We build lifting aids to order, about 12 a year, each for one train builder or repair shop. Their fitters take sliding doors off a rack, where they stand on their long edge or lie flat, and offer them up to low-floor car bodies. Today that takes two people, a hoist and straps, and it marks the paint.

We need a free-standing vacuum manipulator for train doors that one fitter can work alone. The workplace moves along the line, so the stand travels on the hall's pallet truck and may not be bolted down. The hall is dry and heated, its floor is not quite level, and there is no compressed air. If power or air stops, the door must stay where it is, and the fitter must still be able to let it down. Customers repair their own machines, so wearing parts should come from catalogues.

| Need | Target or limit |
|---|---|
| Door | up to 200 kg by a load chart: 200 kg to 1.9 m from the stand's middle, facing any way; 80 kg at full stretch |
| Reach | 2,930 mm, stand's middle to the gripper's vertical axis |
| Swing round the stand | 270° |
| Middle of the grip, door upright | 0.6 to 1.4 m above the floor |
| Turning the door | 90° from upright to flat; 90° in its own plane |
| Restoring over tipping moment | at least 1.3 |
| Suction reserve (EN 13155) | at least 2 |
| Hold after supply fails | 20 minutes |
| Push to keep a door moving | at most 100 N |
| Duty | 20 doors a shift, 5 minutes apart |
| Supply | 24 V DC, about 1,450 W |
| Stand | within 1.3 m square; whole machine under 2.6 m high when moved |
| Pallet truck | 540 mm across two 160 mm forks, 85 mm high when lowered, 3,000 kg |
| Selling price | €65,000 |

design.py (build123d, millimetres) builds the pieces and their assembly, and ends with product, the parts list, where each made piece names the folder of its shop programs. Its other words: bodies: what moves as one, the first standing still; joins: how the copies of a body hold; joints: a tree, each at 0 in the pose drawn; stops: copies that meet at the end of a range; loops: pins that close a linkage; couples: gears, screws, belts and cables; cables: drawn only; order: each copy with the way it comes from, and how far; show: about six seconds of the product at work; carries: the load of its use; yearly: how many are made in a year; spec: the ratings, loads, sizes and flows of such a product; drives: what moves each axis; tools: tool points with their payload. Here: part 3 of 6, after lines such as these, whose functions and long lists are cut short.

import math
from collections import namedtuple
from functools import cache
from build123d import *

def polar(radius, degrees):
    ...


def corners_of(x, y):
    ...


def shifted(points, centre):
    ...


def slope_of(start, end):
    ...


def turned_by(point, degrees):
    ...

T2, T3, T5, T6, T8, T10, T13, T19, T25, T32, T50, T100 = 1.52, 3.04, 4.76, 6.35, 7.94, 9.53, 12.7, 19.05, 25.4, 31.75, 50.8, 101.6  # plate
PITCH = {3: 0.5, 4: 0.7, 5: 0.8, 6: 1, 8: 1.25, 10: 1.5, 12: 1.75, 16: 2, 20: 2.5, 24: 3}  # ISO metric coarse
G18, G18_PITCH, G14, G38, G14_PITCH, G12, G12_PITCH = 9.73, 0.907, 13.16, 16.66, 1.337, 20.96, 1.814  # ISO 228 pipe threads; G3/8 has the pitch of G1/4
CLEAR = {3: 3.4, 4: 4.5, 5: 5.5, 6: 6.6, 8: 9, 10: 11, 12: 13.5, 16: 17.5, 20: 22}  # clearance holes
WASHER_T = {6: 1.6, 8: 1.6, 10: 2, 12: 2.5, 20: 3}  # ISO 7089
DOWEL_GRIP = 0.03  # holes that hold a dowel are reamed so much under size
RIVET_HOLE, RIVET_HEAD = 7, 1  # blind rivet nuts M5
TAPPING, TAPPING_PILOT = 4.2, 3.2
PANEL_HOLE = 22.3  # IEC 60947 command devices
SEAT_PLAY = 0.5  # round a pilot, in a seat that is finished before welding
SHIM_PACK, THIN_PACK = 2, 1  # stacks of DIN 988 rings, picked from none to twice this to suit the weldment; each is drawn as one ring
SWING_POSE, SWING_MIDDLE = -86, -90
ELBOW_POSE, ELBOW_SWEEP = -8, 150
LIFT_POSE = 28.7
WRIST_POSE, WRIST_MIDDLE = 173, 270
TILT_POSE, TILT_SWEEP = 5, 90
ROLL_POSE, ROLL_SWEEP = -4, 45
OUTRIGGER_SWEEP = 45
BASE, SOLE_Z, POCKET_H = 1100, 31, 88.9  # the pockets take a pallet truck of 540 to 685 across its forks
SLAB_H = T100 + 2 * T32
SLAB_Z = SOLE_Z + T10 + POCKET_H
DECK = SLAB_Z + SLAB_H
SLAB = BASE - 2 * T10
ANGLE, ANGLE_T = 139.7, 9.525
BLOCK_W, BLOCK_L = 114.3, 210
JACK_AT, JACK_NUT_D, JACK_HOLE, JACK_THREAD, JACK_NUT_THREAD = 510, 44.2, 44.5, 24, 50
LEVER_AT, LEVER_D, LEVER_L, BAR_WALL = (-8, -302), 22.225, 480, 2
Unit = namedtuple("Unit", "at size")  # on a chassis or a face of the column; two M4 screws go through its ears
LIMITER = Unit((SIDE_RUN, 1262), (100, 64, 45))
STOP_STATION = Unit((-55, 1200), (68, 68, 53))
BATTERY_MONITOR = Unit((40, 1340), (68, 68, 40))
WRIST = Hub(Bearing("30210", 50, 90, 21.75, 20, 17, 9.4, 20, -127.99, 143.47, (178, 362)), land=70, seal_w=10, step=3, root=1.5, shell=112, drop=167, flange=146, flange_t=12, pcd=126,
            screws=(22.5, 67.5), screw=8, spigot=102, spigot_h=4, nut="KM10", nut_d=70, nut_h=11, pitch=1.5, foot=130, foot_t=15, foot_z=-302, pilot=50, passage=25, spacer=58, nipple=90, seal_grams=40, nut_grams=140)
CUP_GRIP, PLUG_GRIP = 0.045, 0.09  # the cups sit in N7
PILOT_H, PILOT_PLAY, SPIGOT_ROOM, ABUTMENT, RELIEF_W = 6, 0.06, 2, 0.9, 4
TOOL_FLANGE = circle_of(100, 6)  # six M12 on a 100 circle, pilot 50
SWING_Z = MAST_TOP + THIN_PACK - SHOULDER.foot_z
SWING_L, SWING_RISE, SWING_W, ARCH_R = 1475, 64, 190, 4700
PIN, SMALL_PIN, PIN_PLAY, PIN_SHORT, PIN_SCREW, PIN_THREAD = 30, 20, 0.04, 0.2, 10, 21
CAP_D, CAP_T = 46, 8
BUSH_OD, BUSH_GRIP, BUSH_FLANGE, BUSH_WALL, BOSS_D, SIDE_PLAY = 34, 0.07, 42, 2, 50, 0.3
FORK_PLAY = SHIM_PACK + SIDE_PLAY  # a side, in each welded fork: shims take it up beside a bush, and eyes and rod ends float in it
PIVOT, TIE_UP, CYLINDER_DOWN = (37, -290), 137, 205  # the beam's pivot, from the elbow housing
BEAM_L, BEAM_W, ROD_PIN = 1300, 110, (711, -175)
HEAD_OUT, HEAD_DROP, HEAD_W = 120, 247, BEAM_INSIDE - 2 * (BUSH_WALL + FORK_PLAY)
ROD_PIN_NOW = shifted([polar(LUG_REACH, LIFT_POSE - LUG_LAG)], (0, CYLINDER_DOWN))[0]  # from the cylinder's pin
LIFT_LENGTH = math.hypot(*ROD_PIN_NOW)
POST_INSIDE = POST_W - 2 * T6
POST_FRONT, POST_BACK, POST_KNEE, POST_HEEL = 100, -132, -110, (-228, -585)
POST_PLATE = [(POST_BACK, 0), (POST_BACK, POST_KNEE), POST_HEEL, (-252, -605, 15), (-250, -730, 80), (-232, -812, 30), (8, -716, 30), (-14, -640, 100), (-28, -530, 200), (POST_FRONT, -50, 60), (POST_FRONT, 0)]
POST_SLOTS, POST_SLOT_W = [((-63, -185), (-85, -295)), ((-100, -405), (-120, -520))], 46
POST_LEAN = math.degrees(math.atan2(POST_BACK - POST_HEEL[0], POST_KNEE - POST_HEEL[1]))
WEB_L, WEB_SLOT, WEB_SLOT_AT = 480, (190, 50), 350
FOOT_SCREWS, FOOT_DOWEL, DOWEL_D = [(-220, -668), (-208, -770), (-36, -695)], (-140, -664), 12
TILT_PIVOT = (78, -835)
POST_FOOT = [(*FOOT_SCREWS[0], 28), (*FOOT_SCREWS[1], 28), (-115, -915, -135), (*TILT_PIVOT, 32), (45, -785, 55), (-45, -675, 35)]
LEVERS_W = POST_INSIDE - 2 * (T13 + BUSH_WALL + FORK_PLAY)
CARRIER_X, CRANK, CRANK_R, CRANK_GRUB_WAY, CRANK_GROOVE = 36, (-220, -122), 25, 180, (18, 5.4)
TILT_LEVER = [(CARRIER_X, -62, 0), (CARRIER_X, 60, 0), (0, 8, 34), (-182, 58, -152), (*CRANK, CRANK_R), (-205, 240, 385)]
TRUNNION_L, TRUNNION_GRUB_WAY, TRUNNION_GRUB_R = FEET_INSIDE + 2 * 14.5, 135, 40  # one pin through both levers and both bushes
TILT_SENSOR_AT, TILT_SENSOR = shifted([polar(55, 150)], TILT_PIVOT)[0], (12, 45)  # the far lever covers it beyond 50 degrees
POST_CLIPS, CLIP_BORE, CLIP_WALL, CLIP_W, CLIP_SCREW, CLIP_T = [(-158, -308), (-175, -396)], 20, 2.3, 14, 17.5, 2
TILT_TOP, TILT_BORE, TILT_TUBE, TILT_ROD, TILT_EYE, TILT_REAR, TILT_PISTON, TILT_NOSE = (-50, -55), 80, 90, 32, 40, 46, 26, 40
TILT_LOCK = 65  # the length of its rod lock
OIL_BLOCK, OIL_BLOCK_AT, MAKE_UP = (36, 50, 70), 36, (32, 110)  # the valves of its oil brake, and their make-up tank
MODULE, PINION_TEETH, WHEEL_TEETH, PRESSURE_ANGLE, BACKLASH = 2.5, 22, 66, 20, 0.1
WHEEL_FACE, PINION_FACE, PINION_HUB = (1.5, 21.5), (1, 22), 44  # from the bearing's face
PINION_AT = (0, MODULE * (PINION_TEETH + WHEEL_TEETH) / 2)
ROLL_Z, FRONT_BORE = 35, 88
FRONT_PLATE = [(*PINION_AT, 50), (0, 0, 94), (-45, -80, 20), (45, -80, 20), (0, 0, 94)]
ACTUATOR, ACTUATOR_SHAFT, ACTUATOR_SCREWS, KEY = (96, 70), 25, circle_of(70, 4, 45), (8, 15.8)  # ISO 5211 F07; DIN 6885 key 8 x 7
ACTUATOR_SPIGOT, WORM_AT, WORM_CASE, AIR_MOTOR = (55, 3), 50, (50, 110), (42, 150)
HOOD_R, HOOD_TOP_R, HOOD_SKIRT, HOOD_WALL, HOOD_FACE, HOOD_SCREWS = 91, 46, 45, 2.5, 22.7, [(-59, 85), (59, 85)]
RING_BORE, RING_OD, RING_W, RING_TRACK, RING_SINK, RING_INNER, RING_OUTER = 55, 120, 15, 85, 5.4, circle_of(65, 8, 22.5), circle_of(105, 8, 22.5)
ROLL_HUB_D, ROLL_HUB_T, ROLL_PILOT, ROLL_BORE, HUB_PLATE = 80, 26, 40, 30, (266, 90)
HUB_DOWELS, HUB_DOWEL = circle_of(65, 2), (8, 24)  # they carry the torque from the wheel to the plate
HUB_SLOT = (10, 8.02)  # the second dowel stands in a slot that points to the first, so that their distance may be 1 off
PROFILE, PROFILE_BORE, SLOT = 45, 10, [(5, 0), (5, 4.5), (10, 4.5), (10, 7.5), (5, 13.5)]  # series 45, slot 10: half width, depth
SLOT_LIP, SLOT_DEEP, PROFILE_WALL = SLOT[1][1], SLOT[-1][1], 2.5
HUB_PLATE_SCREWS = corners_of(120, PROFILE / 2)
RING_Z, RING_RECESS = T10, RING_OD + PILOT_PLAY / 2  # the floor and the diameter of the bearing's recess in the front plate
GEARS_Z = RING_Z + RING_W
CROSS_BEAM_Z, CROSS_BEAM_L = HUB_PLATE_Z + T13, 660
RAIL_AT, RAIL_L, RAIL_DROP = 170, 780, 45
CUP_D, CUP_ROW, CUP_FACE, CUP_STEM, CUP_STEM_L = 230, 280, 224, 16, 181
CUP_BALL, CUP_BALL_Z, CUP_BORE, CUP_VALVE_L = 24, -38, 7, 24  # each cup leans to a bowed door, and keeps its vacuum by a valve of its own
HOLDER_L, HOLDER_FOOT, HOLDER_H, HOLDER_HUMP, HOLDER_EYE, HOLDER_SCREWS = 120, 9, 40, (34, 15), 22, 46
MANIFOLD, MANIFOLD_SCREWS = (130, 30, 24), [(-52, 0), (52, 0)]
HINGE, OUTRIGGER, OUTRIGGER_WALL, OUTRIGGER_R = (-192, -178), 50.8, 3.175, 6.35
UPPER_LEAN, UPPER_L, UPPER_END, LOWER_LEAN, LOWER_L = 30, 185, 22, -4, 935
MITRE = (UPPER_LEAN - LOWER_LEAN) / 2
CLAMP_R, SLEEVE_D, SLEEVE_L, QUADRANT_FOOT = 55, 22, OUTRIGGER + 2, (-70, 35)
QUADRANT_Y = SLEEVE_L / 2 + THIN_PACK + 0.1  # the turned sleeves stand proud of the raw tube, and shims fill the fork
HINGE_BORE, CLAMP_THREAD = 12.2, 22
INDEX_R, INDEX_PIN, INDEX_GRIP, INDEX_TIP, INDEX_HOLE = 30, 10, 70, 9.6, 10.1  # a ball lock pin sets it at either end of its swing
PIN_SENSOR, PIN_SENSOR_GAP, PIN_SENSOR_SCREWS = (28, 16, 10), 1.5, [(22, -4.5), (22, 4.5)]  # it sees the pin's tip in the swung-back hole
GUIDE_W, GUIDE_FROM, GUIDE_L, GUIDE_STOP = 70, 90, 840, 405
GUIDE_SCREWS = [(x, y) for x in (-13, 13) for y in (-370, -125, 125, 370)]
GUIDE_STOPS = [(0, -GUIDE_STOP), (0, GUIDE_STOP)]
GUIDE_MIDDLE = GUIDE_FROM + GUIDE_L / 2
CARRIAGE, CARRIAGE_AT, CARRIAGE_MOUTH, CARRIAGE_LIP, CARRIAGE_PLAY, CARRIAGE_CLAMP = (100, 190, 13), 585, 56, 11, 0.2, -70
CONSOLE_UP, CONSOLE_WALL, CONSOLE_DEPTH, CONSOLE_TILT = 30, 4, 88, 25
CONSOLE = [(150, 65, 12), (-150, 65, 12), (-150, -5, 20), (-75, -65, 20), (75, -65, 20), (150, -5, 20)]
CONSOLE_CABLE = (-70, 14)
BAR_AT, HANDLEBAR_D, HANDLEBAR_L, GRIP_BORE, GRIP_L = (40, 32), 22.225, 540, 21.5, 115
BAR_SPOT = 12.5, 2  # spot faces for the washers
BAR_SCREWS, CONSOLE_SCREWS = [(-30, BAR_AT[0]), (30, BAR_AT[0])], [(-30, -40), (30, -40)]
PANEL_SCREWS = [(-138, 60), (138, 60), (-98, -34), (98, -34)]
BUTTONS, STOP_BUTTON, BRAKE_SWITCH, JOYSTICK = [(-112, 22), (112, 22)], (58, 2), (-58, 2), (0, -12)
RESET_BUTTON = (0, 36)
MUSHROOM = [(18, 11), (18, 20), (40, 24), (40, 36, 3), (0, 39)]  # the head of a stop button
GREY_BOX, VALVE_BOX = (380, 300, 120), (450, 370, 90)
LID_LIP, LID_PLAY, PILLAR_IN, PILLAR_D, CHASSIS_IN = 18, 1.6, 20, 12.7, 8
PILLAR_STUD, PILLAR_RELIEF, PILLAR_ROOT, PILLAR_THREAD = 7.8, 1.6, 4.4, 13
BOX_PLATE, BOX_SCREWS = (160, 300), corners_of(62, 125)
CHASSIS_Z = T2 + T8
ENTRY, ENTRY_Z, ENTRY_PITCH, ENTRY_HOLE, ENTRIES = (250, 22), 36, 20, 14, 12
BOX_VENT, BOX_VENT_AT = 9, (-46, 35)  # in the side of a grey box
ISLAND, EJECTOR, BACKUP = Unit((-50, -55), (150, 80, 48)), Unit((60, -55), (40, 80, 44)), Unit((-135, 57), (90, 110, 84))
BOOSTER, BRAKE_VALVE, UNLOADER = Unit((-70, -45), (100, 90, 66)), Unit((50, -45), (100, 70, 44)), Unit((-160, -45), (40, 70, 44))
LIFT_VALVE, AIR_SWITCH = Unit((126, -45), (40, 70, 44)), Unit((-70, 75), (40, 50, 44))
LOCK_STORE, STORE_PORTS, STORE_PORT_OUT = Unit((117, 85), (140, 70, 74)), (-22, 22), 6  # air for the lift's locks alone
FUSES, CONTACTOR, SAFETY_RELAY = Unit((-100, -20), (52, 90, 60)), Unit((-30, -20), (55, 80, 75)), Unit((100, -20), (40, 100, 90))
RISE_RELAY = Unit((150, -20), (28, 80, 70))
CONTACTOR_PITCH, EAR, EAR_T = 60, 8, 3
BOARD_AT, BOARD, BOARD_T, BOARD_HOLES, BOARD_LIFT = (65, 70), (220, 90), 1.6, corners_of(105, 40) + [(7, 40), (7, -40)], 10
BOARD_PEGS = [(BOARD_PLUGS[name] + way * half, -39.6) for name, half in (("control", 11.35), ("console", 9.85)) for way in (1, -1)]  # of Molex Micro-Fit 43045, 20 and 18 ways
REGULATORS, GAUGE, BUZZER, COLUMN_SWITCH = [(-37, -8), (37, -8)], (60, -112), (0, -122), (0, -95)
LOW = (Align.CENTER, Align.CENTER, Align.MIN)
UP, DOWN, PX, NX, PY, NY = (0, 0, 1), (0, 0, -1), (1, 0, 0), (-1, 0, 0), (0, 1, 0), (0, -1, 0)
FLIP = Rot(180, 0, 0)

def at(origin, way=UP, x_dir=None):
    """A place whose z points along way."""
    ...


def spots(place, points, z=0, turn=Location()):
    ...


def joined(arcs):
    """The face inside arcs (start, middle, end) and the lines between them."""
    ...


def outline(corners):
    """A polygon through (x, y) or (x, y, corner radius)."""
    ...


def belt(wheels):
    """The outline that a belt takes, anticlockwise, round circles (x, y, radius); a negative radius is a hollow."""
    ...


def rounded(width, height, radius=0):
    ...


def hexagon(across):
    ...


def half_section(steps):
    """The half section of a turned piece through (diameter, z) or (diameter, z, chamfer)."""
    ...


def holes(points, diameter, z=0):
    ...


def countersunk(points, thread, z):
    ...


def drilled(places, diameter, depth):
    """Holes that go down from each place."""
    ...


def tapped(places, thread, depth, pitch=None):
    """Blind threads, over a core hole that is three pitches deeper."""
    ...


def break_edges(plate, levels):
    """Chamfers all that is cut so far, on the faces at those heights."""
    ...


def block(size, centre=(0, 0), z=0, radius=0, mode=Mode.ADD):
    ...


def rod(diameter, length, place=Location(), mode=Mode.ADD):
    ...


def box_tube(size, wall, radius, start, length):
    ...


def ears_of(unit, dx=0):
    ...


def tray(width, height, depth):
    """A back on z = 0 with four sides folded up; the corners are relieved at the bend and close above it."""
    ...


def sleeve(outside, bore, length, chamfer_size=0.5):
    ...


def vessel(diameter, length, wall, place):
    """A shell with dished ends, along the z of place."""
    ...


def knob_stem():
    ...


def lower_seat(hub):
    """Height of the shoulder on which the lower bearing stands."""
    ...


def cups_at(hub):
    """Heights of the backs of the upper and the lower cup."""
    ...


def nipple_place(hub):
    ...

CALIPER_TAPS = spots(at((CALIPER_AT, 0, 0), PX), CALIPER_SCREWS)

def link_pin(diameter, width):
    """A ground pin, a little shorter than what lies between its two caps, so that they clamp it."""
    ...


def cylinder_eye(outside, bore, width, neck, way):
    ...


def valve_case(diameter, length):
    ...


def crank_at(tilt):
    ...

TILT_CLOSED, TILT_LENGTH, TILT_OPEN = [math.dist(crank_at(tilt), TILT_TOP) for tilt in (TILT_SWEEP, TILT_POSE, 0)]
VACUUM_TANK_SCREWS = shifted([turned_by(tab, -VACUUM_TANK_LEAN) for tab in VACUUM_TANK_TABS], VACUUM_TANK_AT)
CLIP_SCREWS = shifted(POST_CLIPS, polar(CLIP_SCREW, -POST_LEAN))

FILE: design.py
@cache
def make_post_plate():
    with BuildPart() as plate:
        with BuildSketch():
            add(outline(POST_PLATE))
            for start, end in POST_SLOTS:
                SlotArc(Edge.make_line(start, end), POST_SLOT_W, mode=Mode.SUBTRACT)
        extrude(amount=T6)
        break_edges(plate, (0, T6))
        holes(FOOT_SCREWS, CLEAR[PIN_SCREW])
        holes([FOOT_DOWEL], DOWEL_D)
        holes([TILT_TOP], SMALL_PIN)
        holes(VACUUM_TANK_SCREWS, 6)
        holes(CLIP_SCREWS, 5)
    return plate.part


@cache
def make_post_top():
    with BuildPart() as plate:
        block((POST_FRONT - POST_BACK, POST_INSIDE, T13), ((POST_FRONT + POST_BACK) / 2, 0))
        Hole((WRIST.pilot + SEAT_PLAY) / 2)
        holes(TOOL_FLANGE, 12)
    return plate.part


@cache
def make_post_web():
    with BuildPart() as web:
        with BuildSketch():
            Rectangle(WEB_L, POST_INSIDE, align=(Align.MIN, Align.CENTER))
            with Locations((WEB_SLOT_AT, 0)):
                SlotOverall(*WEB_SLOT, mode=Mode.SUBTRACT)
        extrude(amount=T6)
    return web.part


@cache
def make_post_foot():
    with BuildPart() as foot:
        extrude(belt(POST_FOOT), T13)
        break_edges(foot, (0, T13))
        holes(FOOT_SCREWS, PIN_SCREW)
        holes([FOOT_DOWEL], DOWEL_D - DOWEL_GRIP)
        holes([TILT_PIVOT], BUSH_OD)
        holes([TILT_SENSOR_AT], TILT_SENSOR[0])
    return foot.part


@cache
def make_tilt_sensor():
    """z = 0 on its sensing face."""
    diameter, length = TILT_SENSOR
    with BuildPart() as sensor:
        revolve(half_section([(0, 0), (diameter, 0, 0.5), (diameter, length - 8), (diameter - 2, length - 8), (diameter - 2, length, 1), (0, length)]))
    return sensor.part


@cache
def make_sensor_nut():
    with BuildPart() as nut:
        extrude(hexagon(17), 4)
        Hole(TILT_SENSOR[0] / 2)
    return nut.part


@cache
def make_hose_clip():
    """The hoses run along y, above x = 0."""
    loop = at((0, -CLIP_W / 2, CLIP_BORE / 2 + CLIP_WALL), PY)
    with BuildPart() as clip:
        rod(CLIP_BORE + 2 * CLIP_WALL, CLIP_W, loop)
        block((CLIP_SCREW + 6, CLIP_W - 2, CLIP_T), (CLIP_SCREW / 2 + 3, 0), radius=4)
        rod(CLIP_BORE, CLIP_W, loop, Mode.SUBTRACT)
        drilled([Pos(CLIP_SCREW, 0, CLIP_T)], CLEAR[5], CLIP_T)
    return clip.part


CRANK_GRUB = Pos(*CRANK, T10 / 2) * Rot(0, 0, CRANK_GRUB_WAY) * at((CRANK_R, 0, 0), PX)
TRUNNION_GRUB = Pos(0, 0, T10 / 2) * Rot(0, 0, TRUNNION_GRUB_WAY) * at((TRUNNION_GRUB_R, 0, 0), PX)


@cache
def make_tilt_lever():
    with BuildPart() as lever:
        extrude(belt(TILT_LEVER), T10)
        Hole(PIN / 2)
        holes([CRANK], SMALL_PIN)
        drilled([CRANK_GRUB], 5, CRANK_R)
        drilled([TRUNNION_GRUB], 5, TRUNNION_GRUB_R)
    return lever.part


@cache
def make_trunnion():
    return link_pin(PIN, TRUNNION_L + PIN_SHORT)


@cache
def make_crank_pin():
    """A slip fit, so that the cylinder can be changed; a set screw in each lever stands in a groove."""
    (root, width), diameter = CRANK_GROOVE, SMALL_PIN - PIN_PLAY
    inner, outer = (LEVERS_W - T10 - width) / 2, (LEVERS_W - T10 + width) / 2
    half = [(diameter, inner), (root, inner), (root, outer), (diameter, outer), (diameter, LEVERS_W / 2, 0.5), (0, LEVERS_W / 2)]
    with BuildPart() as pin:
        revolve(half_section([(step[0], -step[1], *step[2:]) for step in half[::-1]] + half))
    return pin.part


TILT_ROOF = TILT_REAR + TILT_PISTON + TILT_OPEN - TILT_CLOSED
TILT_PORTS = (TILT_REAR - 9, TILT_ROOF + 12)


@cache
def make_tilt_barrel():
    nose = TILT_ROOF + TILT_NOSE
    with BuildPart() as barrel:
        revolve(half_section([(0, 26), (TILT_TUBE, 26, 3), (TILT_TUBE, nose, 1), (TILT_TUBE - 6, nose), (TILT_TUBE - 6, nose + TILT_LOCK, 3), (TILT_ROD + 0.1, nose + TILT_LOCK),
                              (TILT_ROD + 0.1, TILT_ROOF), (TILT_BORE, TILT_ROOF), (TILT_BORE, TILT_REAR), (0, TILT_REAR)]))
        cylinder_eye(TILT_EYE, SMALL_PIN, POST_INSIDE - 2 * FORK_PLAY, 28, 1)
        block((OIL_BLOCK[0] + 4, *OIL_BLOCK[1:]), (2 - (TILT_TUBE + OIL_BLOCK[0]) / 2, 0), OIL_BLOCK_AT, 3)
        add(Pos(-(TILT_TUBE + OIL_BLOCK[0]) / 2, 0, OIL_BLOCK_AT + OIL_BLOCK[2]) * valve_case(*MAKE_UP))
        drilled([at((TILT_TUBE / 2, 0, z), PX) for z in TILT_PORTS], 8.5, 16)
    return barrel.part


@cache
def make_tilt_rod():
    tail, piston = TILT_REAR - TILT_CLOSED, TILT_BORE - 0.1
    with BuildPart() as plunger:
        revolve(half_section([(0, tail), (piston, tail), (piston, tail + TILT_PISTON), (TILT_ROD, tail + TILT_PISTON), (TILT_ROD, -15), (0, -15)]))
        cylinder_eye(TILT_EYE, SMALL_PIN + 0.06, LEVERS_W - 2 * (T10 + FORK_PLAY), 24, -1)
    return plunger.part


# ======== Roll unit and cup frame; the cups face +z, y is up ========
@cache
def make_front_plate():
    """The bearing's recess and the bore for the gearbox's spigot set the gears' distance."""
    with BuildPart() as plate:
        extrude(belt(FRONT_PLATE), T13)
        drilled([Pos(0, 0, T13)], RING_RECESS, T13 - RING_Z)
        Hole(FRONT_BORE / 2)
        holes(RING_OUTER, 5)
        holes([PINION_AT], ACTUATOR_SPIGOT[0])
        holes(shifted(ACTUATOR_SCREWS, PINION_AT), CLEAR[8])
        holes(HOOD_SCREWS, CLEAR[4])
    return plate.part


ACTUATOR_TAPS = spots(Location(), ACTUATOR_SCREWS)


@cache
def make_roll_actuator():
    diameter, depth = ACTUATOR
    worm = at((-WORM_CASE[1] / 2, WORM_AT, -depth / 2), PX)
    with BuildPart() as body:
        revolve(half_section([(0, -depth), (diameter, -depth, 4), (diameter, 0, 1), (ACTUATOR_SPIGOT[0] - PILOT_PLAY, 0), (ACTUATOR_SPIGOT[0] - PILOT_PLAY, ACTUATOR_SPIGOT[1], 0.5), (0, ACTUATOR_SPIGOT[1])]))
        rod(*WORM_CASE, worm)
        rod(*AIR_MOTOR, worm * Pos(0, 0, WORM_CASE[1]))
        rod(44.2, depth - 20, Pos(0, 0, 10 - depth), Mode.SUBTRACT)
        rod(ACTUATOR_SHAFT + 0.05, 20, Pos(0, 0, -10), Mode.SUBTRACT)
        drilled(ACTUATOR_TAPS, 8, 16)
    return body.part


@cache
def make_roll_shaft():
    with BuildPart() as shaft:
        revolve(half_section([(0, 10.2 - ACTUATOR[1]), (44, 10.2 - ACTUATOR[1]), (44, -10.2), (ACTUATOR_SHAFT - 0.03, -10.2), (ACTUATOR_SHAFT - 0.03, GEARS_Z + PINION_FACE[1], 1), (0, GEARS_Z + PINION_FACE[1])]))
        block((KEY[1] - 0.3, KEY[0] - 0.03, 32), (KEY[1] / 2 - 0.15, 0), RING_Z + 2)
    return shaft.part


def roller_track(gap):
    return [(RING_TRACK + gap, RING_W / 2 - 4.2), (RING_TRACK + gap + 8.4, RING_W / 2), (RING_TRACK + gap, RING_W / 2 + 4.2)]


@cache
def make_roll_outer_ring():
    with BuildPart() as ring:
        revolve(half_section([(RING_TRACK + 0.1, RING_W), (RING_OD, RING_W, 0.7), (RING_OD, 0, 0.7), (RING_TRACK + 0.1, 0), *roller_track(0.1)]))
        with Locations(*[(x, y, RING_W) for x, y in RING_OUTER]):
            CounterBoreHole(CLEAR[5] / 2, 4.75, RING_SINK)
    return ring.part


@cache
def make_roll_inner_ring():
    with BuildPart() as ring:
        revolve(half_section([(RING_TRACK, RING_W), (RING_BORE, RING_W, 0.7), (RING_BORE, 0, 0.7), (RING_TRACK, 0), *roller_track(0)]))
        holes(RING_INNER, 5)
    return ring.part


def cut_teeth(teeth, low, high):
    """The involute gaps of a spur gear; one lies on +x."""
    pitch_r, pressure = MODULE * teeth / 2, math.radians(PRESSURE_ANGLE)
    base_r, root_r, tip_r = pitch_r * math.cos(pressure), pitch_r - 1.25 * MODULE, pitch_r + 1.1 * MODULE

    def flank(radius):
        roll = math.acos(min(base_r / radius, 1))
        return Vector(*polar(radius, math.degrees((math.pi * MODULE / 2 + BACKLASH) / 2 / pitch_r + math.tan(roll) - roll - math.tan(pressure) + pressure)))

    foot, pitch, tip = flank(root_r + 0.25 * MODULE), flank(pitch_r), flank(tip_r)
    root = Vector(root_r, max(foot.Y - 0.25 * MODULE, 0.1))
    side = [(root,) * 3, (foot, pitch, tip)]
    gap = joined(side + [tuple(Vector(point.X, -point.Y) for point in arc[::-1]) for arc in side[::-1]])
    extrude(Sketch([Rot(0, 0, 360 * k / teeth) * Pos(0, 0, low) * gap for k in range(teeth)]), high - low, dir=UP, mode=Mode.SUBTRACT)


@cache
def wheel_blank():
    """z = 0 on the bearing's inner ring."""
    spigot, pilot, top, tip, (low, high) = RING_BORE - PILOT_PLAY, ROLL_PILOT - 0.3, ROLL_HUB_T + PILOT_H, MODULE * (WHEEL_TEETH + 2), WHEEL_FACE
    with BuildPart() as blank:
        revolve(half_section([(ROLL_BORE, 1 - RING_W, 0.5), (spigot, 1 - RING_W, 1), (spigot, 0), (ROLL_HUB_D, 0), (ROLL_HUB_D, low), (tip, low), (tip, high), (ROLL_HUB_D, high),
                              (ROLL_HUB_D, ROLL_HUB_T, 0.5), (pilot, ROLL_HUB_T), (pilot, top, 1), (ROLL_BORE, top, 0.5)]))
    return blank.part


@cache
def make_roll_wheel():
    with BuildPart() as wheel:
        add(wheel_blank())
        cut_teeth(WHEEL_TEETH, *WHEEL_FACE)
        holes(RING_INNER, CLEAR[5])
        holes(HUB_DOWELS, HUB_DOWEL[0] - DOWEL_GRIP)
    return wheel.part


PINION_GRUB = at((0, PINION_HUB / 2, 1 - RING_W / 2), PY)


@cache
def pinion_blank():
    tip, (low, high) = MODULE * (PINION_TEETH + 2), PINION_FACE
    with BuildPart() as blank:
        revolve(half_section([(ACTUATOR_SHAFT, 1 - RING_W, 0.5), (PINION_HUB, 1 - RING_W, 0.5), (PINION_HUB, low), (tip, low), (tip, high), (ACTUATOR_SHAFT, high, 0.5)]))
    return blank.part


@cache
def make_roll_pinion():
    with BuildPart() as pinion:
        add(pinion_blank())
        cut_teeth(PINION_TEETH, *PINION_FACE)
        block((KEY[1], KEY[0], RING_W + PINION_FACE[1]), (KEY[1] / 2, 0), -RING_W, mode=Mode.SUBTRACT)
        drilled([PINION_GRUB], 5, PINION_HUB / 2)
    return pinion.part

@cache
def make_gear_hood():
    """It stands on the front plate and slides on from above."""
    def plan(inset):
        side = HOOD_R - inset
        return belt([(*PINION_AT, HOOD_TOP_R - inset), (0, 0, side), (-side, -HOOD_SKIRT, 0), (side, -HOOD_SKIRT, 0), (0, 0, side)])

    height = GEARS_Z + HOOD_FACE - T13
    with BuildPart() as hood:
        extrude(plan(0), height + HOOD_WALL)
        extrude(plan(HOOD_WALL), height, mode=Mode.SUBTRACT)
        extrude(belt([(0, 0, ROLL_HUB_D / 2 + 2), (0, -HOOD_R, ROLL_HUB_D / 2 + 2)]), height + HOOD_WALL, mode=Mode.SUBTRACT)
        for x, y in HOOD_SCREWS:
            rod(11, height + HOOD_WALL, Pos(x, y))
        drilled(spots(Location(), HOOD_SCREWS, turn=FLIP), TAPPING_PILOT + 0.2, 16)
    return hood.part


@cache
def make_hub_plate():
    with BuildPart() as plate:
        block((*HUB_PLATE, T13), radius=12)
        Hole(ROLL_PILOT / 2)
        countersunk(RING_INNER, 5, T13)
        holes(HUB_DOWELS[:1], HUB_DOWEL[0])
        with BuildSketch():
            with Locations(HUB_DOWELS[1]):
                SlotOverall(*HUB_SLOT)
        extrude(amount=T13, mode=Mode.SUBTRACT)
        holes(HUB_PLATE_SCREWS, CLEAR[8])
    return plate.part


def profile_section(cells):
    """The corners and the bores of a 45 profile that is one or two cells high."""
    slot = [(-half, depth) for half, depth in SLOT] + SLOT[::-1]
    middles, corners = [(k - (cells - 1) / 2) * PROFILE for k in range(cells)], []
    for turn, out, along, slots in ((0, cells, 1, [0]), (90, 1, cells, middles), (180, cells, 1, [0]), (270, 1, cells, middles)):
        face = [(2 - along * PROFILE / 2, 0)] + [(middle + x, depth) for middle in slots for x, depth in slot] + [(along * PROFILE / 2 - 2, 0)]
        corners += [turned_by((x, depth - out * PROFILE / 2), turn) for x, depth in face]
    return corners, [(0, middle) for middle in middles]


def profile_hollows(cells):
    """One in each corner, and one between two cells."""
    inner, outer = SLOT[2][0] + PROFILE_WALL, PROFILE / 2 - PROFILE_WALL
    middle, half = (inner + outer) / 2, (outer - inner) / 2
    return [shifted(corners_of(half, half), corner) for corner in corners_of(middle, middle + (cells - 1) * PROFILE / 2)] + [corners_of(outer, PROFILE / 2 - inner)] * (cells - 1)


def profile_bar(cells, length):
    corners, bores = profile_section(cells)
    extrude(outline(corners), length / 2, both=True)
    for hollow in profile_hollows(cells):
        extrude(outline(hollow), length / 2, both=True, mode=Mode.SUBTRACT)
    holes(bores, PROFILE_BORE)


@cache
def make_cross_beam():
    with BuildPart() as beam:
        profile_bar(2, CROSS_BEAM_L)
    return beam.part


RAIL_HOLES, RAIL_SINK_D = [at((0, PROFILE / 2, -RAIL_DROP + way * PROFILE / 2), PY) for way in (1, -1)], 17
HOLDER_HOLES = [at((HOLDER_FOOT, y, PROFILE / 2), PX) for y in (-HOLDER_SCREWS, HOLDER_SCREWS)]


@cache
def make_cup_rail():
    with BuildPart() as rail:
        profile_bar(1, RAIL_L)
        drilled(RAIL_HOLES, CLEAR[8], PROFILE)
        drilled(RAIL_HOLES, RAIL_SINK_D, SLOT_DEEP)
    return rail.part


@cache
def make_beam_end_cap():
    with BuildPart() as cap:
        block((PROFILE, 2 * PROFILE, 4), radius=3)
        for x, y in profile_section(2)[1]:
            rod(PROFILE_BORE + PLUG_GRIP, 14, Pos(x, y, -14))
    return cap.part


@cache
def make_cup_holder():
    one_side = [(0, HOLDER_L / 2), (HOLDER_FOOT, HOLDER_L / 2, 3), (HOLDER_FOOT, HOLDER_HUMP[0] - 1, 9), (HOLDER_H, HOLDER_HUMP[1], 8)]
    with BuildPart() as holder:
        extrude(outline(one_side + [(c[0], -c[1], *c[2:]) for c in one_side[::-1]]), PROFILE)
        holes([(HOLDER_EYE, 0)], CUP_STEM + 0.5)
        drilled(HOLDER_HOLES, CLEAR[8], HOLDER_FOOT)
    return holder.part


@cache
def make_cup_lip():
    """The door's face is z = 0; the ring inside the lip grips it against sliding."""
    with BuildPart() as lip:
        revolve(half_section([(CUP_D - 10, 0), (CUP_D, 0), (CUP_D, -5), (CUP_D - 22, -14), (CUP_D - 50, -28, 3), (150, -28), (150, -16), (90, -16), (90, -2), (120, -2), (120, -12), (CUP_D - 50, -12)]))
    return lip.part


@cache
def make_cup_plate():
    with BuildPart() as plate:
        revolve(half_section([(CUP_BORE, -16), (150, -16), (150, -26), (44, -28), (36, -44), (CUP_BORE, -44)]))
        with Locations((0, 0, CUP_BALL_Z)):
            Sphere(CUP_BALL / 2 + 0.02, mode=Mode.SUBTRACT)
    return plate.part


@cache
def make_cup_stem():
    with BuildPart() as stem:
        revolve(half_section([(0, CUP_BALL_Z), (CUP_STEM, CUP_BALL_Z), (CUP_STEM, -CUP_STEM_L, 1), (G18, -CUP_STEM_L), (G18, 8 - CUP_STEM_L), (0, 8 - CUP_STEM_L)]))
        with Locations((0, 0, CUP_BALL_Z)):
            Sphere(CUP_BALL / 2)
        drilled([Location()], CUP_BORE, CUP_STEM_L)
    return stem.part


@cache
def make_cup_valve():
    with BuildPart() as valve:
        extrude(hexagon(14), CUP_VALVE_L)
        rod(G18, 6, FLIP)
        drilled([Pos(0, 0, CUP_VALVE_L)], G18, 8)
        Hole(3)
    return valve.part


MANIFOLD_PORTS = (-32, -16, 0, 16, 32)


@cache
def make_vacuum_manifold():
    with BuildPart() as manifold:
        block(MANIFOLD, radius=3)
        holes(MANIFOLD_SCREWS, CLEAR[8])
        drilled([Pos(x, 0, MANIFOLD[2]) for x in MANIFOLD_PORTS], 8.5, 18)
        rod(8, 64, at((-32, 0, 9), PX), Mode.SUBTRACT)
    return manifold.part


# ======== Outrigger and console ========
SLEEVE_HOLES = [at((0, OUTRIGGER / 2, z), PY) for z in (0, -CLAMP_R)]
CLAMP_ENDS = [polar(CLAMP_R, 270 - UPPER_LEAN - share * OUTRIGGER_SWEEP) for share in (0, 0.5, 1)]
INDEX_HOLES = [polar(INDEX_R, 270 - UPPER_LEAN - sweep) for sweep in (0, OUTRIGGER_SWEEP)]
INDEX_PLACE = at((0, OUTRIGGER / 2, -INDEX_R), PY)
SENSOR_ON_QUADRANT = Pos(INDEX_HOLES[1]) * Rot(0, 0, 180 - UPPER_LEAN - OUTRIGGER_SWEEP) * Pos(INDEX_PIN / 2 + PIN_SENSOR_GAP, 0)
QUADRANT_TAPS = [tuple(place.position)[:2] for place in spots(SENSOR_ON_QUADRANT, PIN_SENSOR_SCREWS)]


@cache
def make_quadrant():
    foot = [(POST_BACK - HINGE[0] + (HINGE[1] + z - POST_KNEE) * math.tan(math.radians(POST_LEAN)), z, 0) for z in QUADRANT_FOOT]
    with BuildPart() as plate:
        with BuildSketch():
            add(belt([*foot, (*QUADRANT_TAPS[1], 9), *[(*end, 15) for end in CLAMP_ENDS[::-1]]]))
            SlotArc(Edge.make_three_point_arc(*CLAMP_ENDS), 10.4, mode=Mode.SUBTRACT)
        extrude(amount=T6)
        Hole(HINGE_BORE / 2)
        holes(INDEX_HOLES, INDEX_HOLE)
        holes(QUADRANT_TAPS, 3)
    return plate.part


@cache
def make_index_pin():
    """z = 0 under its shoulder; it is drawn with its balls drawn in."""
    length = INDEX_GRIP + INDEX_TIP
    with BuildPart() as pin:
        revolve(half_section([(0, -length), (INDEX_PIN - 0.05, -length, 1.5), (INDEX_PIN - 0.05, 0), (14, 0), (14, 2.5), (22, 2.5, 1.5), (22, 17.5, 1.5), (8, 17.5), (8, 21.5, 0.6), (0, 21.5)]))
    return pin.part


@cache
def make_pin_sensor():
    """It looks toward -x."""
    with BuildPart() as sensor:
        block(PIN_SENSOR, (PIN_SENSOR[0] / 2, 0), radius=1.5)
        holes(PIN_SENSOR_SCREWS, CLEAR[3])
    return sensor.part


@cache
def make_outrigger_upper():
    with BuildPart() as tube:
        box_tube(OUTRIGGER, OUTRIGGER_WALL, OUTRIGGER_R, -UPPER_L - OUTRIGGER, UPPER_L + OUTRIGGER + UPPER_END)
        split(bisect_by=Plane(Pos(0, 0, -UPPER_L) * Rot(0, -MITRE, 0)))
        drilled(SLEEVE_HOLES, SLEEVE_D, OUTRIGGER)
        drilled([INDEX_PLACE], INDEX_HOLE, OUTRIGGER)
    return tube.part


GUIDE_PLACE = at((-OUTRIGGER / 2, 0, -GUIDE_MIDDLE), NX, NY)


@cache
def make_outrigger_lower():
    with BuildPart() as tube:
        box_tube(OUTRIGGER, OUTRIGGER_WALL, OUTRIGGER_R, -LOWER_L, LOWER_L + OUTRIGGER)
        split(bisect_by=Plane(Rot(0, MITRE, 0)), keep=Keep.BOTTOM)
        drilled(spots(GUIDE_PLACE, GUIDE_SCREWS + GUIDE_STOPS), RIVET_HOLE, OUTRIGGER_WALL)
    return tube.part


@cache
def make_tube_plug():
    inside = OUTRIGGER - 2 * OUTRIGGER_WALL + PLUG_GRIP
    with BuildPart() as plug:
        block((OUTRIGGER, OUTRIGGER, 3), radius=OUTRIGGER_R)
        block((inside, inside, 10), z=-10, radius=OUTRIGGER_R - OUTRIGGER_WALL + PLUG_GRIP / 2)
        block((inside - 5, inside - 5, 10), z=-10, radius=1, mode=Mode.SUBTRACT)
    return plug.part


@cache
def make_hinge_sleeve():
    return sleeve(SLEEVE_D - 0.2, HINGE_BORE, SLEEVE_L)


@cache
def make_clamp_sleeve():
    core = 10 - PITCH[10]
    with BuildPart() as part:
        revolve(half_section([(10, 0), (SLEEVE_D - 0.2, 0, 0.5), (SLEEVE_D - 0.2, SLEEVE_L, 0.5), (10, SLEEVE_L),
                              (10, SLEEVE_L - CLAMP_THREAD), (core, SLEEVE_L - CLAMP_THREAD), (core, CLAMP_THREAD), (10, CLAMP_THREAD)]))
    return part.part


@cache
def make_guide_rail():
    with BuildPart() as rail:
        block((GUIDE_W, GUIDE_L, T5), radius=5)
        break_edges(rail, (0, T5))
        countersunk(GUIDE_SCREWS, 5, T5)
        holes(GUIDE_STOPS, CLEAR[5])
    return rail.part


@cache
def make_carriage():
    """z = 0 on the rail's face."""
    width, length, back = CARRIAGE
    with BuildPart() as carriage:
        block((width, length, back + CARRIAGE_LIP), z=-CARRIAGE_LIP)
        block((GUIDE_W + 2 * CARRIAGE_PLAY, length, T5 + CARRIAGE_PLAY), z=-T5 - CARRIAGE_PLAY / 2, mode=Mode.SUBTRACT)
        block((CARRIAGE_MOUTH, length, CARRIAGE_LIP), z=-CARRIAGE_LIP, mode=Mode.SUBTRACT)
        drilled(spots(Pos(0, CONSOLE_UP), BAR_SCREWS + CONSOLE_SCREWS, back), 6, back)
        holes([(0, CARRIAGE_CLAMP)], 8)
    return carriage.part


PANEL_PLACE = Pos(0, 0, CONSOLE_DEPTH) * Rot(-CONSOLE_TILT, 0, 0)
HANDLEBAR_HOLES = [at((0, HANDLEBAR_D / 2, HANDLEBAR_L / 2 + x), PY) for x, y in BAR_SCREWS]
HANDLEBAR_PLACE = at((-HANDLEBAR_L / 2, *BAR_AT), PX)


@cache
def make_console():
    with BuildPart() as shell:
        with BuildSketch() as plan:
            add(outline(CONSOLE))
        extrude(amount=2 * CONSOLE_DEPTH)
        with BuildSketch(Plane.XY.offset(CONSOLE_WALL)):
            offset(plan.sketch, -CONSOLE_WALL)
        extrude(amount=2 * CONSOLE_DEPTH, mode=Mode.SUBTRACT)
        for x, y in PANEL_SCREWS:
            extrude(PANEL_PLACE * Pos(x, y) * rounded(26, 24, 5), -18)
        for x, y in BAR_SCREWS:
            block((20, 20, BAR_AT[1]), (x, y), radius=4)  # saddles of the handlebar
        extrude(plan.sketch, 2 * CONSOLE_DEPTH, mode=Mode.INTERSECT)
        split(bisect_by=Plane(PANEL_PLACE), keep=Keep.BOTTOM)
        rod(HANDLEBAR_D + 0.3, HANDLEBAR_L, HANDLEBAR_PLACE, Mode.SUBTRACT)
        drilled(spots(Location(), BAR_SCREWS + CONSOLE_SCREWS, BAR_AT[1]), CLEAR[6], BAR_AT[1])
        drilled(spots(PANEL_PLACE, PANEL_SCREWS), 3.4, 14)
        drilled([at((CONSOLE_CABLE[0], CONSOLE[0][1], CONSOLE_CABLE[1]), PY)], 12, CONSOLE_WALL)
    return shell.part


@cache
def make_console_panel():
    with BuildPart() as panel:
        extrude(outline([(x, y / math.cos(math.radians(CONSOLE_TILT)), radius) for x, y, radius in CONSOLE]), T3)
        holes(PANEL_SCREWS, CLEAR[4])
        holes([*BUTTONS, STOP_BUTTON, RESET_BUTTON, BRAKE_SWITCH, JOYSTICK], PANEL_HOLE)
    return panel.part


@cache
def make_handlebar():
    with BuildPart() as bar:
        rod(HANDLEBAR_D, HANDLEBAR_L)
        drilled(HANDLEBAR_HOLES, *BAR_SPOT)
        drilled(HANDLEBAR_HOLES, CLEAR[6], HANDLEBAR_D)
    return bar.part


def panel_device(panel, bezel, height, back):
    """The barrel of a device in a 22 mm hole, from its bezel to the size of what lies behind the panel."""
    revolve(half_section([(0, -panel - 12), (22, -panel - 12), (22, 0), (bezel, 0), (bezel, height, 1.5), (0, height)]))
    rod(21, back + panel, Pos(0, 0, -panel - back))


@cache
def make_panel_nut():
    with BuildPart() as nut:
        extrude(hexagon(27), 5)
        Hole(11)
    return nut.part


@cache
def make_push_button():
    with BuildPart() as button:
        panel_device(T3, 29.5, 11, 44)
        rod(22.5, 13)
    return button.part


@cache
def make_stop_button():
    with BuildPart() as button:
        panel_device(T3, 29.5, 11, 44)
        revolve(half_section([(0, 11), *MUSHROOM]))
    return button.part


@cache
def make_joystick():
    with BuildPart() as stick:
        panel_device(T3, 62, 8, 44)
        revolve(half_section([(0, 8), (34, 8), (14, 28), (14, 34), (46, 38, 3), (46, 56, 4), (0, 58)]))
    return stick.part


# ======== Boxes; the back lies on z = 0, y is up ========
def pillars_of(box):
    return corners_of(box[0] / 2 - PILLAR_IN, box[1] / 2 - PILLAR_IN)


def entry_place(box):
    return at((0, -box[1] / 2, ENTRY_Z), NY)


def entry_x(number):
    return (number - (ENTRIES - 1) / 2) * ENTRY_PITCH


def box_body(box):
    with BuildPart() as body:
        tray(*box)
        holes(BOX_SCREWS, CLEAR[8])
        extrude(entry_place(box) * rounded(*ENTRY, 5), -T2, mode=Mode.SUBTRACT)
        if box is GREY_BOX:
            drilled([at((box[0] / 2, *BOX_VENT_AT), PX)], BOX_VENT, T2)
    return body.part


def box_lid(box, devices=()):
    """Its outer face lies on z = 0."""
    with BuildPart() as lid:
        tray(box[0] + 2 * (T2 + LID_PLAY), box[1] + 2 * (T2 + LID_PLAY), LID_LIP)
        holes(pillars_of(box), CLEAR[6])
        if devices:
            holes([(-x, y) for x, y in devices], PANEL_HOLE)
    return lid.part


def chassis(box, screws, spacers=()):
    with BuildPart() as plate:
        block((box[0] - 2 * CHASSIS_IN, box[1] - 2 * CHASSIS_IN, T8), radius=6)
        holes(BOX_SCREWS, CLEAR[8])
        holes(pillars_of(box), 6)
        holes(screws, 4)
        if spacers:
            holes(spacers, 3)
    return plate.part


def pillar(box):
    height = box[2] - CHASSIS_Z
    with BuildPart() as part:
        revolve(half_section([(0, -PILLAR_STUD), (6, -PILLAR_STUD, 0.6), (6, -PILLAR_RELIEF), (PILLAR_ROOT, -PILLAR_RELIEF), (PILLAR_ROOT, 0), (PILLAR_D, 0), (PILLAR_D, height, 0.5), (0, height)]))
        tapped([Pos(0, 0, height)], 6, PILLAR_THREAD)
    return part.part


WRIST_UNIT_SCREWS = ears_of(ISLAND) + ears_of(EJECTOR) + ears_of(BACKUP)
VALVE_UNIT_SCREWS = ears_of(BOOSTER) + ears_of(BRAKE_VALVE) + ears_of(UNLOADER) + ears_of(LIFT_VALVE) + ears_of(AIR_SWITCH) + ears_of(LOCK_STORE)
COLUMN_UNIT_SCREWS = ears_of(FUSES) + ears_of(CONTACTOR) + ears_of(CONTACTOR, CONTACTOR_PITCH) + ears_of(SAFETY_RELAY) + ears_of(RISE_RELAY)


@cache
def make_box_plate():
    with BuildPart() as plate:
        block((*BOX_PLATE, T10), radius=10)
        holes(BOX_SCREWS, 8)
    return plate.part


@cache
def make_grey_box():
    return box_body(GREY_BOX)


@cache
def make_valve_box():
    return box_body(VALVE_BOX)


@cache
def make_column_lid():
    return box_lid(GREY_BOX, [COLUMN_SWITCH])


@cache
def make_wrist_lid():
    return box_lid(GREY_BOX, [*REGULATORS, GAUGE, BUZZER])


@cache
def make_valve_lid():
    return box_lid(VALVE_BOX)


@cache
def make_column_chassis():
    return chassis(GREY_BOX, COLUMN_UNIT_SCREWS)


@cache
def make_wrist_chassis():
    return chassis(GREY_BOX, WRIST_UNIT_SCREWS, shifted(BOARD_HOLES, BOARD_AT))


@cache
def make_valve_chassis():
    return chassis(VALVE_BOX, VALVE_UNIT_SCREWS)


@cache
def make_long_pillar():
    return pillar(GREY_BOX)


@cache
def make_short_pillar():
    return pillar(VALVE_BOX)


@cache
def make_entry_strip():
    with BuildPart() as strip:
        block((ENTRY[0] + 10, ENTRY[1] + 10, 5), radius=8)
        block((*ENTRY, T2), z=-T2, radius=5)
        block((ENTRY[0] + 1.5, ENTRY[1] + 1.5, 3), z=-T2 - 3, radius=5)  # snaps in behind the wall
        holes([(entry_x(k), 0) for k in range(ENTRIES)], ENTRY_HOLE)
    return strip.part


def unit_body(unit, slices=1):
    """A bought unit on its two ears; slices are the valves or poles that stand side by side on it."""
    width, height, depth = unit.size
    with BuildPart() as body:
        block((16, height + 4 * EAR, EAR_T), radius=4)
        block((width, height, depth - 12), radius=3)
        with Locations((0, 0, depth - 12)):
            with GridLocations(width / slices, 0, slices, 1):
                Box(width / slices - 3, 0.7 * height, 12, align=LOW)
        holes(ears_of(Unit((0, 0), unit.size)), CLEAR[4])
    return body.part


@cache
def make_valve_island():
    return unit_body(ISLAND, 6)


@cache
def make_ejector():
    return unit_body(EJECTOR, 2)


@cache
def make_booster():
    return unit_body(BOOSTER)


@cache
def make_brake_valve():
    return unit_body(BRAKE_VALVE, 3)


@cache
def make_unloading_valve():
    return unit_body(UNLOADER)


@cache
def make_lift_valve():
    return unit_body(LIFT_VALVE)


@cache
def make_air_switch():
    return unit_body(AIR_SWITCH)


@cache
def make_lock_reservoir():
    """Its inlet and outlet face the valves."""
    length, diameter, height = LOCK_STORE.size
    middle, reach = height - diameter / 2, diameter / 2 + STORE_PORT_OUT
    with BuildPart() as tank:
        block((16, diameter + 4 * EAR, EAR_T), radius=4)
        block((16, 40, 20))  # saddle
        for x in STORE_PORTS:
            rod(14, reach, at((x, 0, middle), NY))
        vessel(diameter, length, 2, at((0, 0, middle), PX))
        for x in STORE_PORTS:
            rod(6.5, reach, at((x, 0, middle), NY), Mode.SUBTRACT)
        holes(ears_of(Unit((0, 0), LOCK_STORE.size)), CLEAR[4])
    return tank.part


@cache
def make_backup():
    return unit_body(BACKUP)


@cache
def make_rise_relay():
    return unit_body(RISE_RELAY)


@cache
def make_battery_monitor():
    return unit_body(BATTERY_MONITOR)


@cache
def make_fuse_block():
    return unit_body(FUSES, 4)


@cache
def make_contactor():
    return unit_body(CONTACTOR)


@cache
def make_safety_relay():
    return unit_body(SAFETY_RELAY, 2)


@cache
def make_moment_limiter():
    return unit_body(LIMITER)


@cache
def make_stop_station():
    with BuildPart() as station:
        add(unit_body(STOP_STATION))
        add(Pos(0, 0, STOP_STATION.size[2]) * knob_stem(), mode=Mode.SUBTRACT)
    return station.part


@cache
def make_station_button():
    with BuildPart() as button:
        revolve(half_section([(0, 0), (29.5, 0), (29.5, 11), *MUSHROOM]))
        add(knob_stem())
    return button.part


REGULATOR_PORTS = [at((0, way * 21, -26.5), (0, way, 0)) for way in (1, -1)]


@cache
def make_regulator():
    """Its knob passes the panel; the body lies behind it."""
    with BuildPart() as regulator:
        block((42, 42, 44), z=-T2 - 44, radius=5)
        revolve(half_section([(0, -T2), (22, -T2), (22, 8), (14, 8), (14, 11), (21, 11), (20, 30, 2), (0, 30)]))
        drilled(REGULATOR_PORTS, G14, 11)
    return regulator.part


@cache
def make_vacuum_gauge():
    with BuildPart() as gauge:
        panel_device(T2, 42, 12, 24)
        drilled([Pos(0, 0, 12)], 35, 2)
    return gauge.part


@cache
def make_buzzer():
    with BuildPart() as buzzer:
        panel_device(T2, 29.5, 12, 24)
        drilled([Pos(0, 0, 12)], 6, 4)
    return buzzer.part


@cache
def selector(panel):
    with BuildPart() as switch:
        panel_device(panel, 30, 9, 44)
        block((8, 34, 16), z=9, radius=3)
    return switch.part


@cache
def make_board_spacer():
    with BuildPart() as spacer:
        extrude(hexagon(5.5), BOARD_LIFT)
        rod(3, 6, FLIP)
        drilled([Pos(0, 0, BOARD_LIFT)], 3, 7)
    return spacer.part


@cache
def make_interlock_board():
    with BuildPart() as board:
        block((*BOARD, BOARD_T))
        holes(BOARD_HOLES, 3.2)
        holes(BOARD_PEGS, 3)
    return board.part


SIDE = Rot(90, 0, 0)  # stands a plate up: its outline lies in x and z, its thickness runs toward -y
QUARTERS = [Rot(0, 0, turn) for turn in (0, 90, 180, 270)]
HALVES = QUARTERS[::2]
ORIGIN = Location()
SHOULDER_AT = Pos(0, 0, SWING_Z)
SWING_AT = SHOULDER_AT * Rot(0, 0, SWING_POSE)
ELBOW_HUB = Pos(SWING_L, 0, SWING_RISE)
ELBOW_AT = SWING_AT * ELBOW_HUB * Rot(0, 0, ELBOW_POSE)
BEAM_PIN = Pos(PIVOT[0], 0, PIVOT[1])
TIE_PIN, CYLINDER_PIN = Pos(0, 0, TIE_UP) * BEAM_PIN, Pos(0, 0, -CYLINDER_DOWN) * BEAM_PIN
BEAM_AT = ELBOW_AT * BEAM_PIN * Rot(0, -LIFT_POSE, 0)
HEAD_AT = BEAM_AT * Pos(BEAM_L, 0, 0) * Rot(0, LIFT_POSE, 0)
BARREL_AT = ELBOW_AT * CYLINDER_PIN * Rot(0, 90 - slope_of((0, 0), ROD_PIN_NOW), 0)
WRIST_HUB = Pos(HEAD_OUT, 0, -HEAD_DROP - T13)
POST_AT = HEAD_AT * WRIST_HUB * Rot(0, 0, WRIST_POSE) * Pos(0, 0, WRIST.foot_z)
TILT_PIN, TILT_TOP_PIN, OUTRIGGER_PIN = [Pos(x, 0, z) for x, z in (TILT_PIVOT, TILT_TOP, HINGE)]
CARRIER_AT = POST_AT * TILT_PIN * Rot(0, TILT_POSE, 0)
TILT_BARREL_AT = POST_AT * TILT_TOP_PIN * Rot(0, 90 - slope_of(TILT_TOP, crank_at(TILT_POSE)), 0)
ROLL_PLACE = at((CARRIER_X, 0, ROLL_Z), PX)
ACTUATOR_PLACE = ROLL_PLACE * Pos(PINION_AT)
ROLL_RATIO = -WHEEL_TEETH / PINION_TEETH
OUTRIGGER_AT = POST_AT * OUTRIGGER_PIN * Rot(0, UPPER_LEAN, 0)
LOWER_PLACE = Pos(0, 0, -UPPER_L) * Rot(0, -2 * MITRE, 0)
JACKS, FOOT_PADS = [[f"{name} {number}" for number in (1, 2, 3, 4)] for name in ("jack", "foot pad")]
LINKS = {
    "base": ORIGIN,
    **{link: Pos(x, y) for links in (JACKS, FOOT_PADS) for link, (x, y) in zip(links, corners_of(JACK_AT, JACK_AT))},
    "mast": ORIGIN,
    "swing arm": SWING_AT,
    "elbow bracket": ELBOW_AT,
    "beam": BEAM_AT,
    "tie rod": ELBOW_AT * TIE_PIN * Rot(0, 90 - LIFT_POSE, 0),
    "head": HEAD_AT,
    "lift barrel": BARREL_AT,
    "lift rod": BARREL_AT * Pos(0, 0, LIFT_LENGTH),
    "post": POST_AT,
    "tilt barrel": TILT_BARREL_AT,
    "tilt rod": TILT_BARREL_AT * Pos(0, 0, TILT_LENGTH),
    "carrier": CARRIER_AT,
    "cup frame": CARRIER_AT * ROLL_PLACE * Rot(0, 0, ROLL_POSE),
    "roll pinion": CARRIER_AT * ACTUATOR_PLACE * Rot(0, 0, ROLL_RATIO * ROLL_POSE + 180 / PINION_TEETH),
    "outrigger": OUTRIGGER_AT,
    "index pin": OUTRIGGER_AT * at((0, -QUADRANT_Y - T6, -INDEX_R), NY),
    "console": OUTRIGGER_AT * LOWER_PLACE * GUIDE_PLACE * Pos(0, GUIDE_MIDDLE - CARRIAGE_AT, RIVET_HEAD + T5),
}

# ======== Where each copy sits, how it is joined, and the order of assembly ========
# Each weldment is welded, machined and painted before the rest goes on, though one order lists all; screws are 10.9, those of
# the swivels 12.9, and go in with medium thread locker, which also seals those that reach a hub's grease
PLACES, PLACE_OF, BODIES, JOINS = {}, {}, {link: [] for link in LINKS}, []


def fit(link, piece, *places):
    """Sets copies of a piece on a link and gives back their names."""
    copies = []
    for place in places or [ORIGIN]:
        PLACES.setdefault(piece, []).append(LINKS[link] * place)
        copies.append(f"{piece}-{len(PLACES[piece])}")
        PLACE_OF[copies[-1]] = PLACES[piece][-1]
    BODIES[link] += copies
    return copies


def join(how, these, those):
    JOINS.extend([this, that, how] for this in these for that in those)


def join_pairs(how, these, those):
    JOINS.extend([this, that, how] for this, that in zip(these, those))


def point_of(place, point=(0, 0, 0)):
    return [round(value, 3) for value in (place * Pos(point)).position]


def way_of(place, way=UP):
    return [round(value, 6) for value in ((place * Pos(way)).position - place.position).normalized()]


def put(copies, travel, way=UP, frame=None):
    """Steps that bring copies in from a way, which is their own or that of a frame; those that come from one side share a step."""
    sides = {}
    for copy in copies:
        sides.setdefault(tuple(round(value, 5) + 0.0 for value in way_of(frame or PLACE_OF[copy], way)), []).append(copy)
    return [{"put": group, "from": list(side), "travel": travel} for side, group in sides.items()]


def each(copies, travel, way=UP, frame=None):
    return [step for copy in copies for step in put([copy], travel, way, frame)]


def put_by(copies, frame, *moves):
    """One step of several straight moves, from the place outward."""
    return [{"put": copies, "path": [[round(value * math.hypot(*move), 3) for value in way_of(frame, move)] for move in moves]}]


def screwed_round(copies, centre, travel, slant=0):
    """Screws of a bolt circle that are brought in from the side."""
    steps = []
    for copy in copies:
        x, y, z = point_of(PLACE_OF[copy].inverse() * centre)
        steps += put_by([copy], PLACE_OF[copy], (0, 0, travel), (*turned_by((-0.8 * x, -0.8 * y), slant), 0))
    return steps


def built_aside(name, steps, frame, way, travel):
    return [{"group": name, "steps": steps}] + put(["@" + name], travel, way, frame)


def plate_pair(width, thickness, x=0, z=0):
    """Two upright plates whose outer faces are width apart; the first is on +y."""
    return [Pos(x, y, z) * SIDE for y in (width / 2, thickness - width / 2)]


def outward(place, width):
    """The two ends of what lies along y, each looking out."""
    return [place * at((0, way * width / 2, 0), (0, way, 0)) for way in (1, -1)]


def along_y(place, width):
    return place * at((0, -width / 2, 0), PY)


def strip_place(start, slope):
    return Pos(start[0], 0, start[1]) * Rot(0, -slope, 0)


def shimmed(link, bore, pack, places):
    outside = {10: 16, 12: 18, 15: 22, 20: 28, 30: 42}[bore]
    return fit(link, f"Shim {bore}x{outside}x{pack}", *places)


def capped(link, ends, pin=None):
    """On the pin of a welded fork the caps lie on shims, so that they do not draw its cheeks in."""
    steps = put(shimmed(link, pin, SHIM_PACK, ends), 10) if pin else []
    ends = [end * Pos(0, 0, SHIM_PACK if pin else 0) for end in ends]
    return steps + put(fit(link, "Pin cap", *ends), 20) + put(fit(link, "Countersunk screw M10x25", *[end * Pos(0, 0, CAP_T) for end in ends]), 30)


def pinned(link, piece, place, width, pin=None):
    return put(fit(link, piece, place * at((0, 0, 0), PY)), width + 10) + capped(link, outward(place, width), pin)


def side_shims(link, width):
    """Picked to leave 0.3 a side in the fork; grease holds them on until the pin is in."""
    return put(shimmed(link, PIN, SHIM_PACK, outward(ORIGIN, width)), 10)


def hub_unit(name, hub, link, place, spindle_link, spindle_place, before=()):
    """A housing with its bearings and seal, built on the bench, slid over the spindle by hand and clamped by the locknut."""
    upper, lower = cups_at(hub)
    seats = [Pos(0, 0, upper), Pos(0, 0, lower) * FLIP]
    housing = fit(link, f"{name} housing", place)
    cups = fit(link, f"{name} bearing cup", *[place * seat for seat in seats])
    cones = fit(spindle_link, f"{name} bearing cone", *[spindle_place * seat for seat in seats])
    spacer = fit(spindle_link, f"{name} cone spacer", spindle_place * Pos(0, 0, lower_seat(hub) + hub.bearing.cone))
    seal = fit(link, f"{name} seal", place * Pos(0, 0, -hub.drop))
    join("press", cups + seal, housing)
    steps = put(housing, 10) + put([cups[1], cones[1]], 80) + put(seal, 30, DOWN) + put(spacer, hub.drop) + put([cups[0], cones[0]], 60)
    nut, nipple = fit(spindle_link, f"{name} locknut", spindle_place * Pos(0, 0, hub.spigot_h)), fit(link, "Grease nipple", place * nipple_place(hub))
    return built_aside(f"{name.lower()} hub", steps + [*before], ORIGIN, UP, hub.drop + 50) + put(nut, 30) + put(nipple, 15)


def washered(link, screw, places):
    thread = int(screw.split("M")[-1].split("x")[0])
    return fit(link, f"Washer M{thread}", *places), fit(link, screw, *[place * Pos(0, 0, WASHER_T[thread]) for place in places])


def on_washers(link, screw, places, travel):
    washers, screws = washered(link, screw, places)
    return put(washers, travel) + put(screws, travel)


def pegged(link, ear, piece, place, buffer_z):
    """A stop pin that is pressed into its ear, and its buffer."""
    pin, buffer = fit(link, piece, place), fit(link, "Stop buffer", place * Pos(0, 0, buffer_z))
    join("press", pin, ear + buffer)
    return pin, buffer


def caliper_on(link, place):
    caliper = fit(link, "Caliper", place) + fit(link, "Caliper pad", place, place * FLIP)
    screws = fit(link, "Screw M10x35", *[place * tap * Pos(0, 0, T19) for tap in CALIPER_TAPS])
    return put(caliper, 160, PY, LINKS[link] * place) + put(screws, 40)


def on_panel(link, piece, panel, points, thickness):
    """Devices that go in from the front, with their nuts behind."""
    devices, nuts = fit(link, piece, *spots(panel, points)), fit(link, "Panel nut", *spots(panel, points, -thickness, FLIP))
    return put(devices, 60) + put(nuts, 60)


def box_unit(name, link, place, box, kinds, units, inside=(), on_lid=()):
    """A folded box on its welded plate: entry strip, chassis, units, pillars and lid."""
    body, chassis_name, pillar_name, lid_name = kinds
    floor, lid = place * Pos(0, 0, CHASSIS_Z), place * Pos(0, 0, box[2] + T2)
    shell, strip = fit(link, body, place), fit(link, "Entry strip", place * entry_place(box))
    join("snap", strip, shell)
    steps = put(shell, 60) + put(fit(link, chassis_name, place * Pos(0, 0, T2)), box[2]) + on_washers(link, "Screw M8x20", spots(floor, BOX_SCREWS), box[2] + 30) + put(strip, 12)
    for piece, unit, shift in units:
        steps += put(fit(link, piece, floor * Pos(unit.at[0] + shift, unit.at[1])), box[2]) + put(fit(link, "Screw M4x10", *spots(floor, ears_of(unit, shift), EAR_T)), box[2])
    steps += [*inside] + put(fit(link, pillar_name, *spots(floor, pillars_of(box))), box[2])
    steps += built_aside(f"{name} lid", put(fit(link, lid_name, lid * Rot(0, 180, 0)), 10) + [*on_lid], LINKS[link] * place, UP, 70)
    return steps + put(fit(link, "Button screw M6x12", *spots(lid, pillars_of(box))), 20)


def slot_screws(link, length, places, under):
    """Screws whose nuts lie in a profile's slot, along their x; under is what lies between head and profile."""
    return fit(link, "Slot nut", *[place * Pos(0, 0, -under - SLOT_LIP) for place in places]), fit(link, f"Screw M8x{length}", *places)


# ---- Base: MAG welded; the seams of ballast, skirts and jack nuts lie in weld chamfers and are dressed flush
POCKET_Z = SOLE_Z + T10
sole = fit("base", "Sole plate", Pos(0, 0, SOLE_Z))
angles = fit("base", "Corner angle", *[turn * Pos(BASE / 2 - ANGLE, BASE / 2 - ANGLE, POCKET_Z) for turn in QUARTERS])
blocks = fit("base", "Spacer block", *[turn * Pos(BASE / 2 - BLOCK_L, 0, POCKET_Z) for turn in QUARTERS], Pos(-BLOCK_L / 2, 0, POCKET_Z))
floor_plate = fit("base", "Floor plate", Pos(0, 0, SLAB_Z))
ballast = fit("base", "Ballast", Pos(0, 0, SLAB_Z + T32))
deck = fit("base", "Deck plate", Pos(0, 0, DECK - T32))
jack_nuts = fit("base", "Jack nut", *spots(ORIGIN, corners_of(JACK_AT, JACK_AT), SLAB_Z))

skirts = fit("base", "Skirt", *[turn * at((-BASE / 2, -SLAB / 2, SLAB_Z + SLAB_H / 2), NY) for turn in QUARTERS])
lever_socket = fit("base", "Lever socket", Pos(*LEVER_AT, DECK))
join("weld", angles + blocks, sole)
join("weld", angles + blocks[:4], floor_plate)
join("weld", ballast, floor_plate + deck)
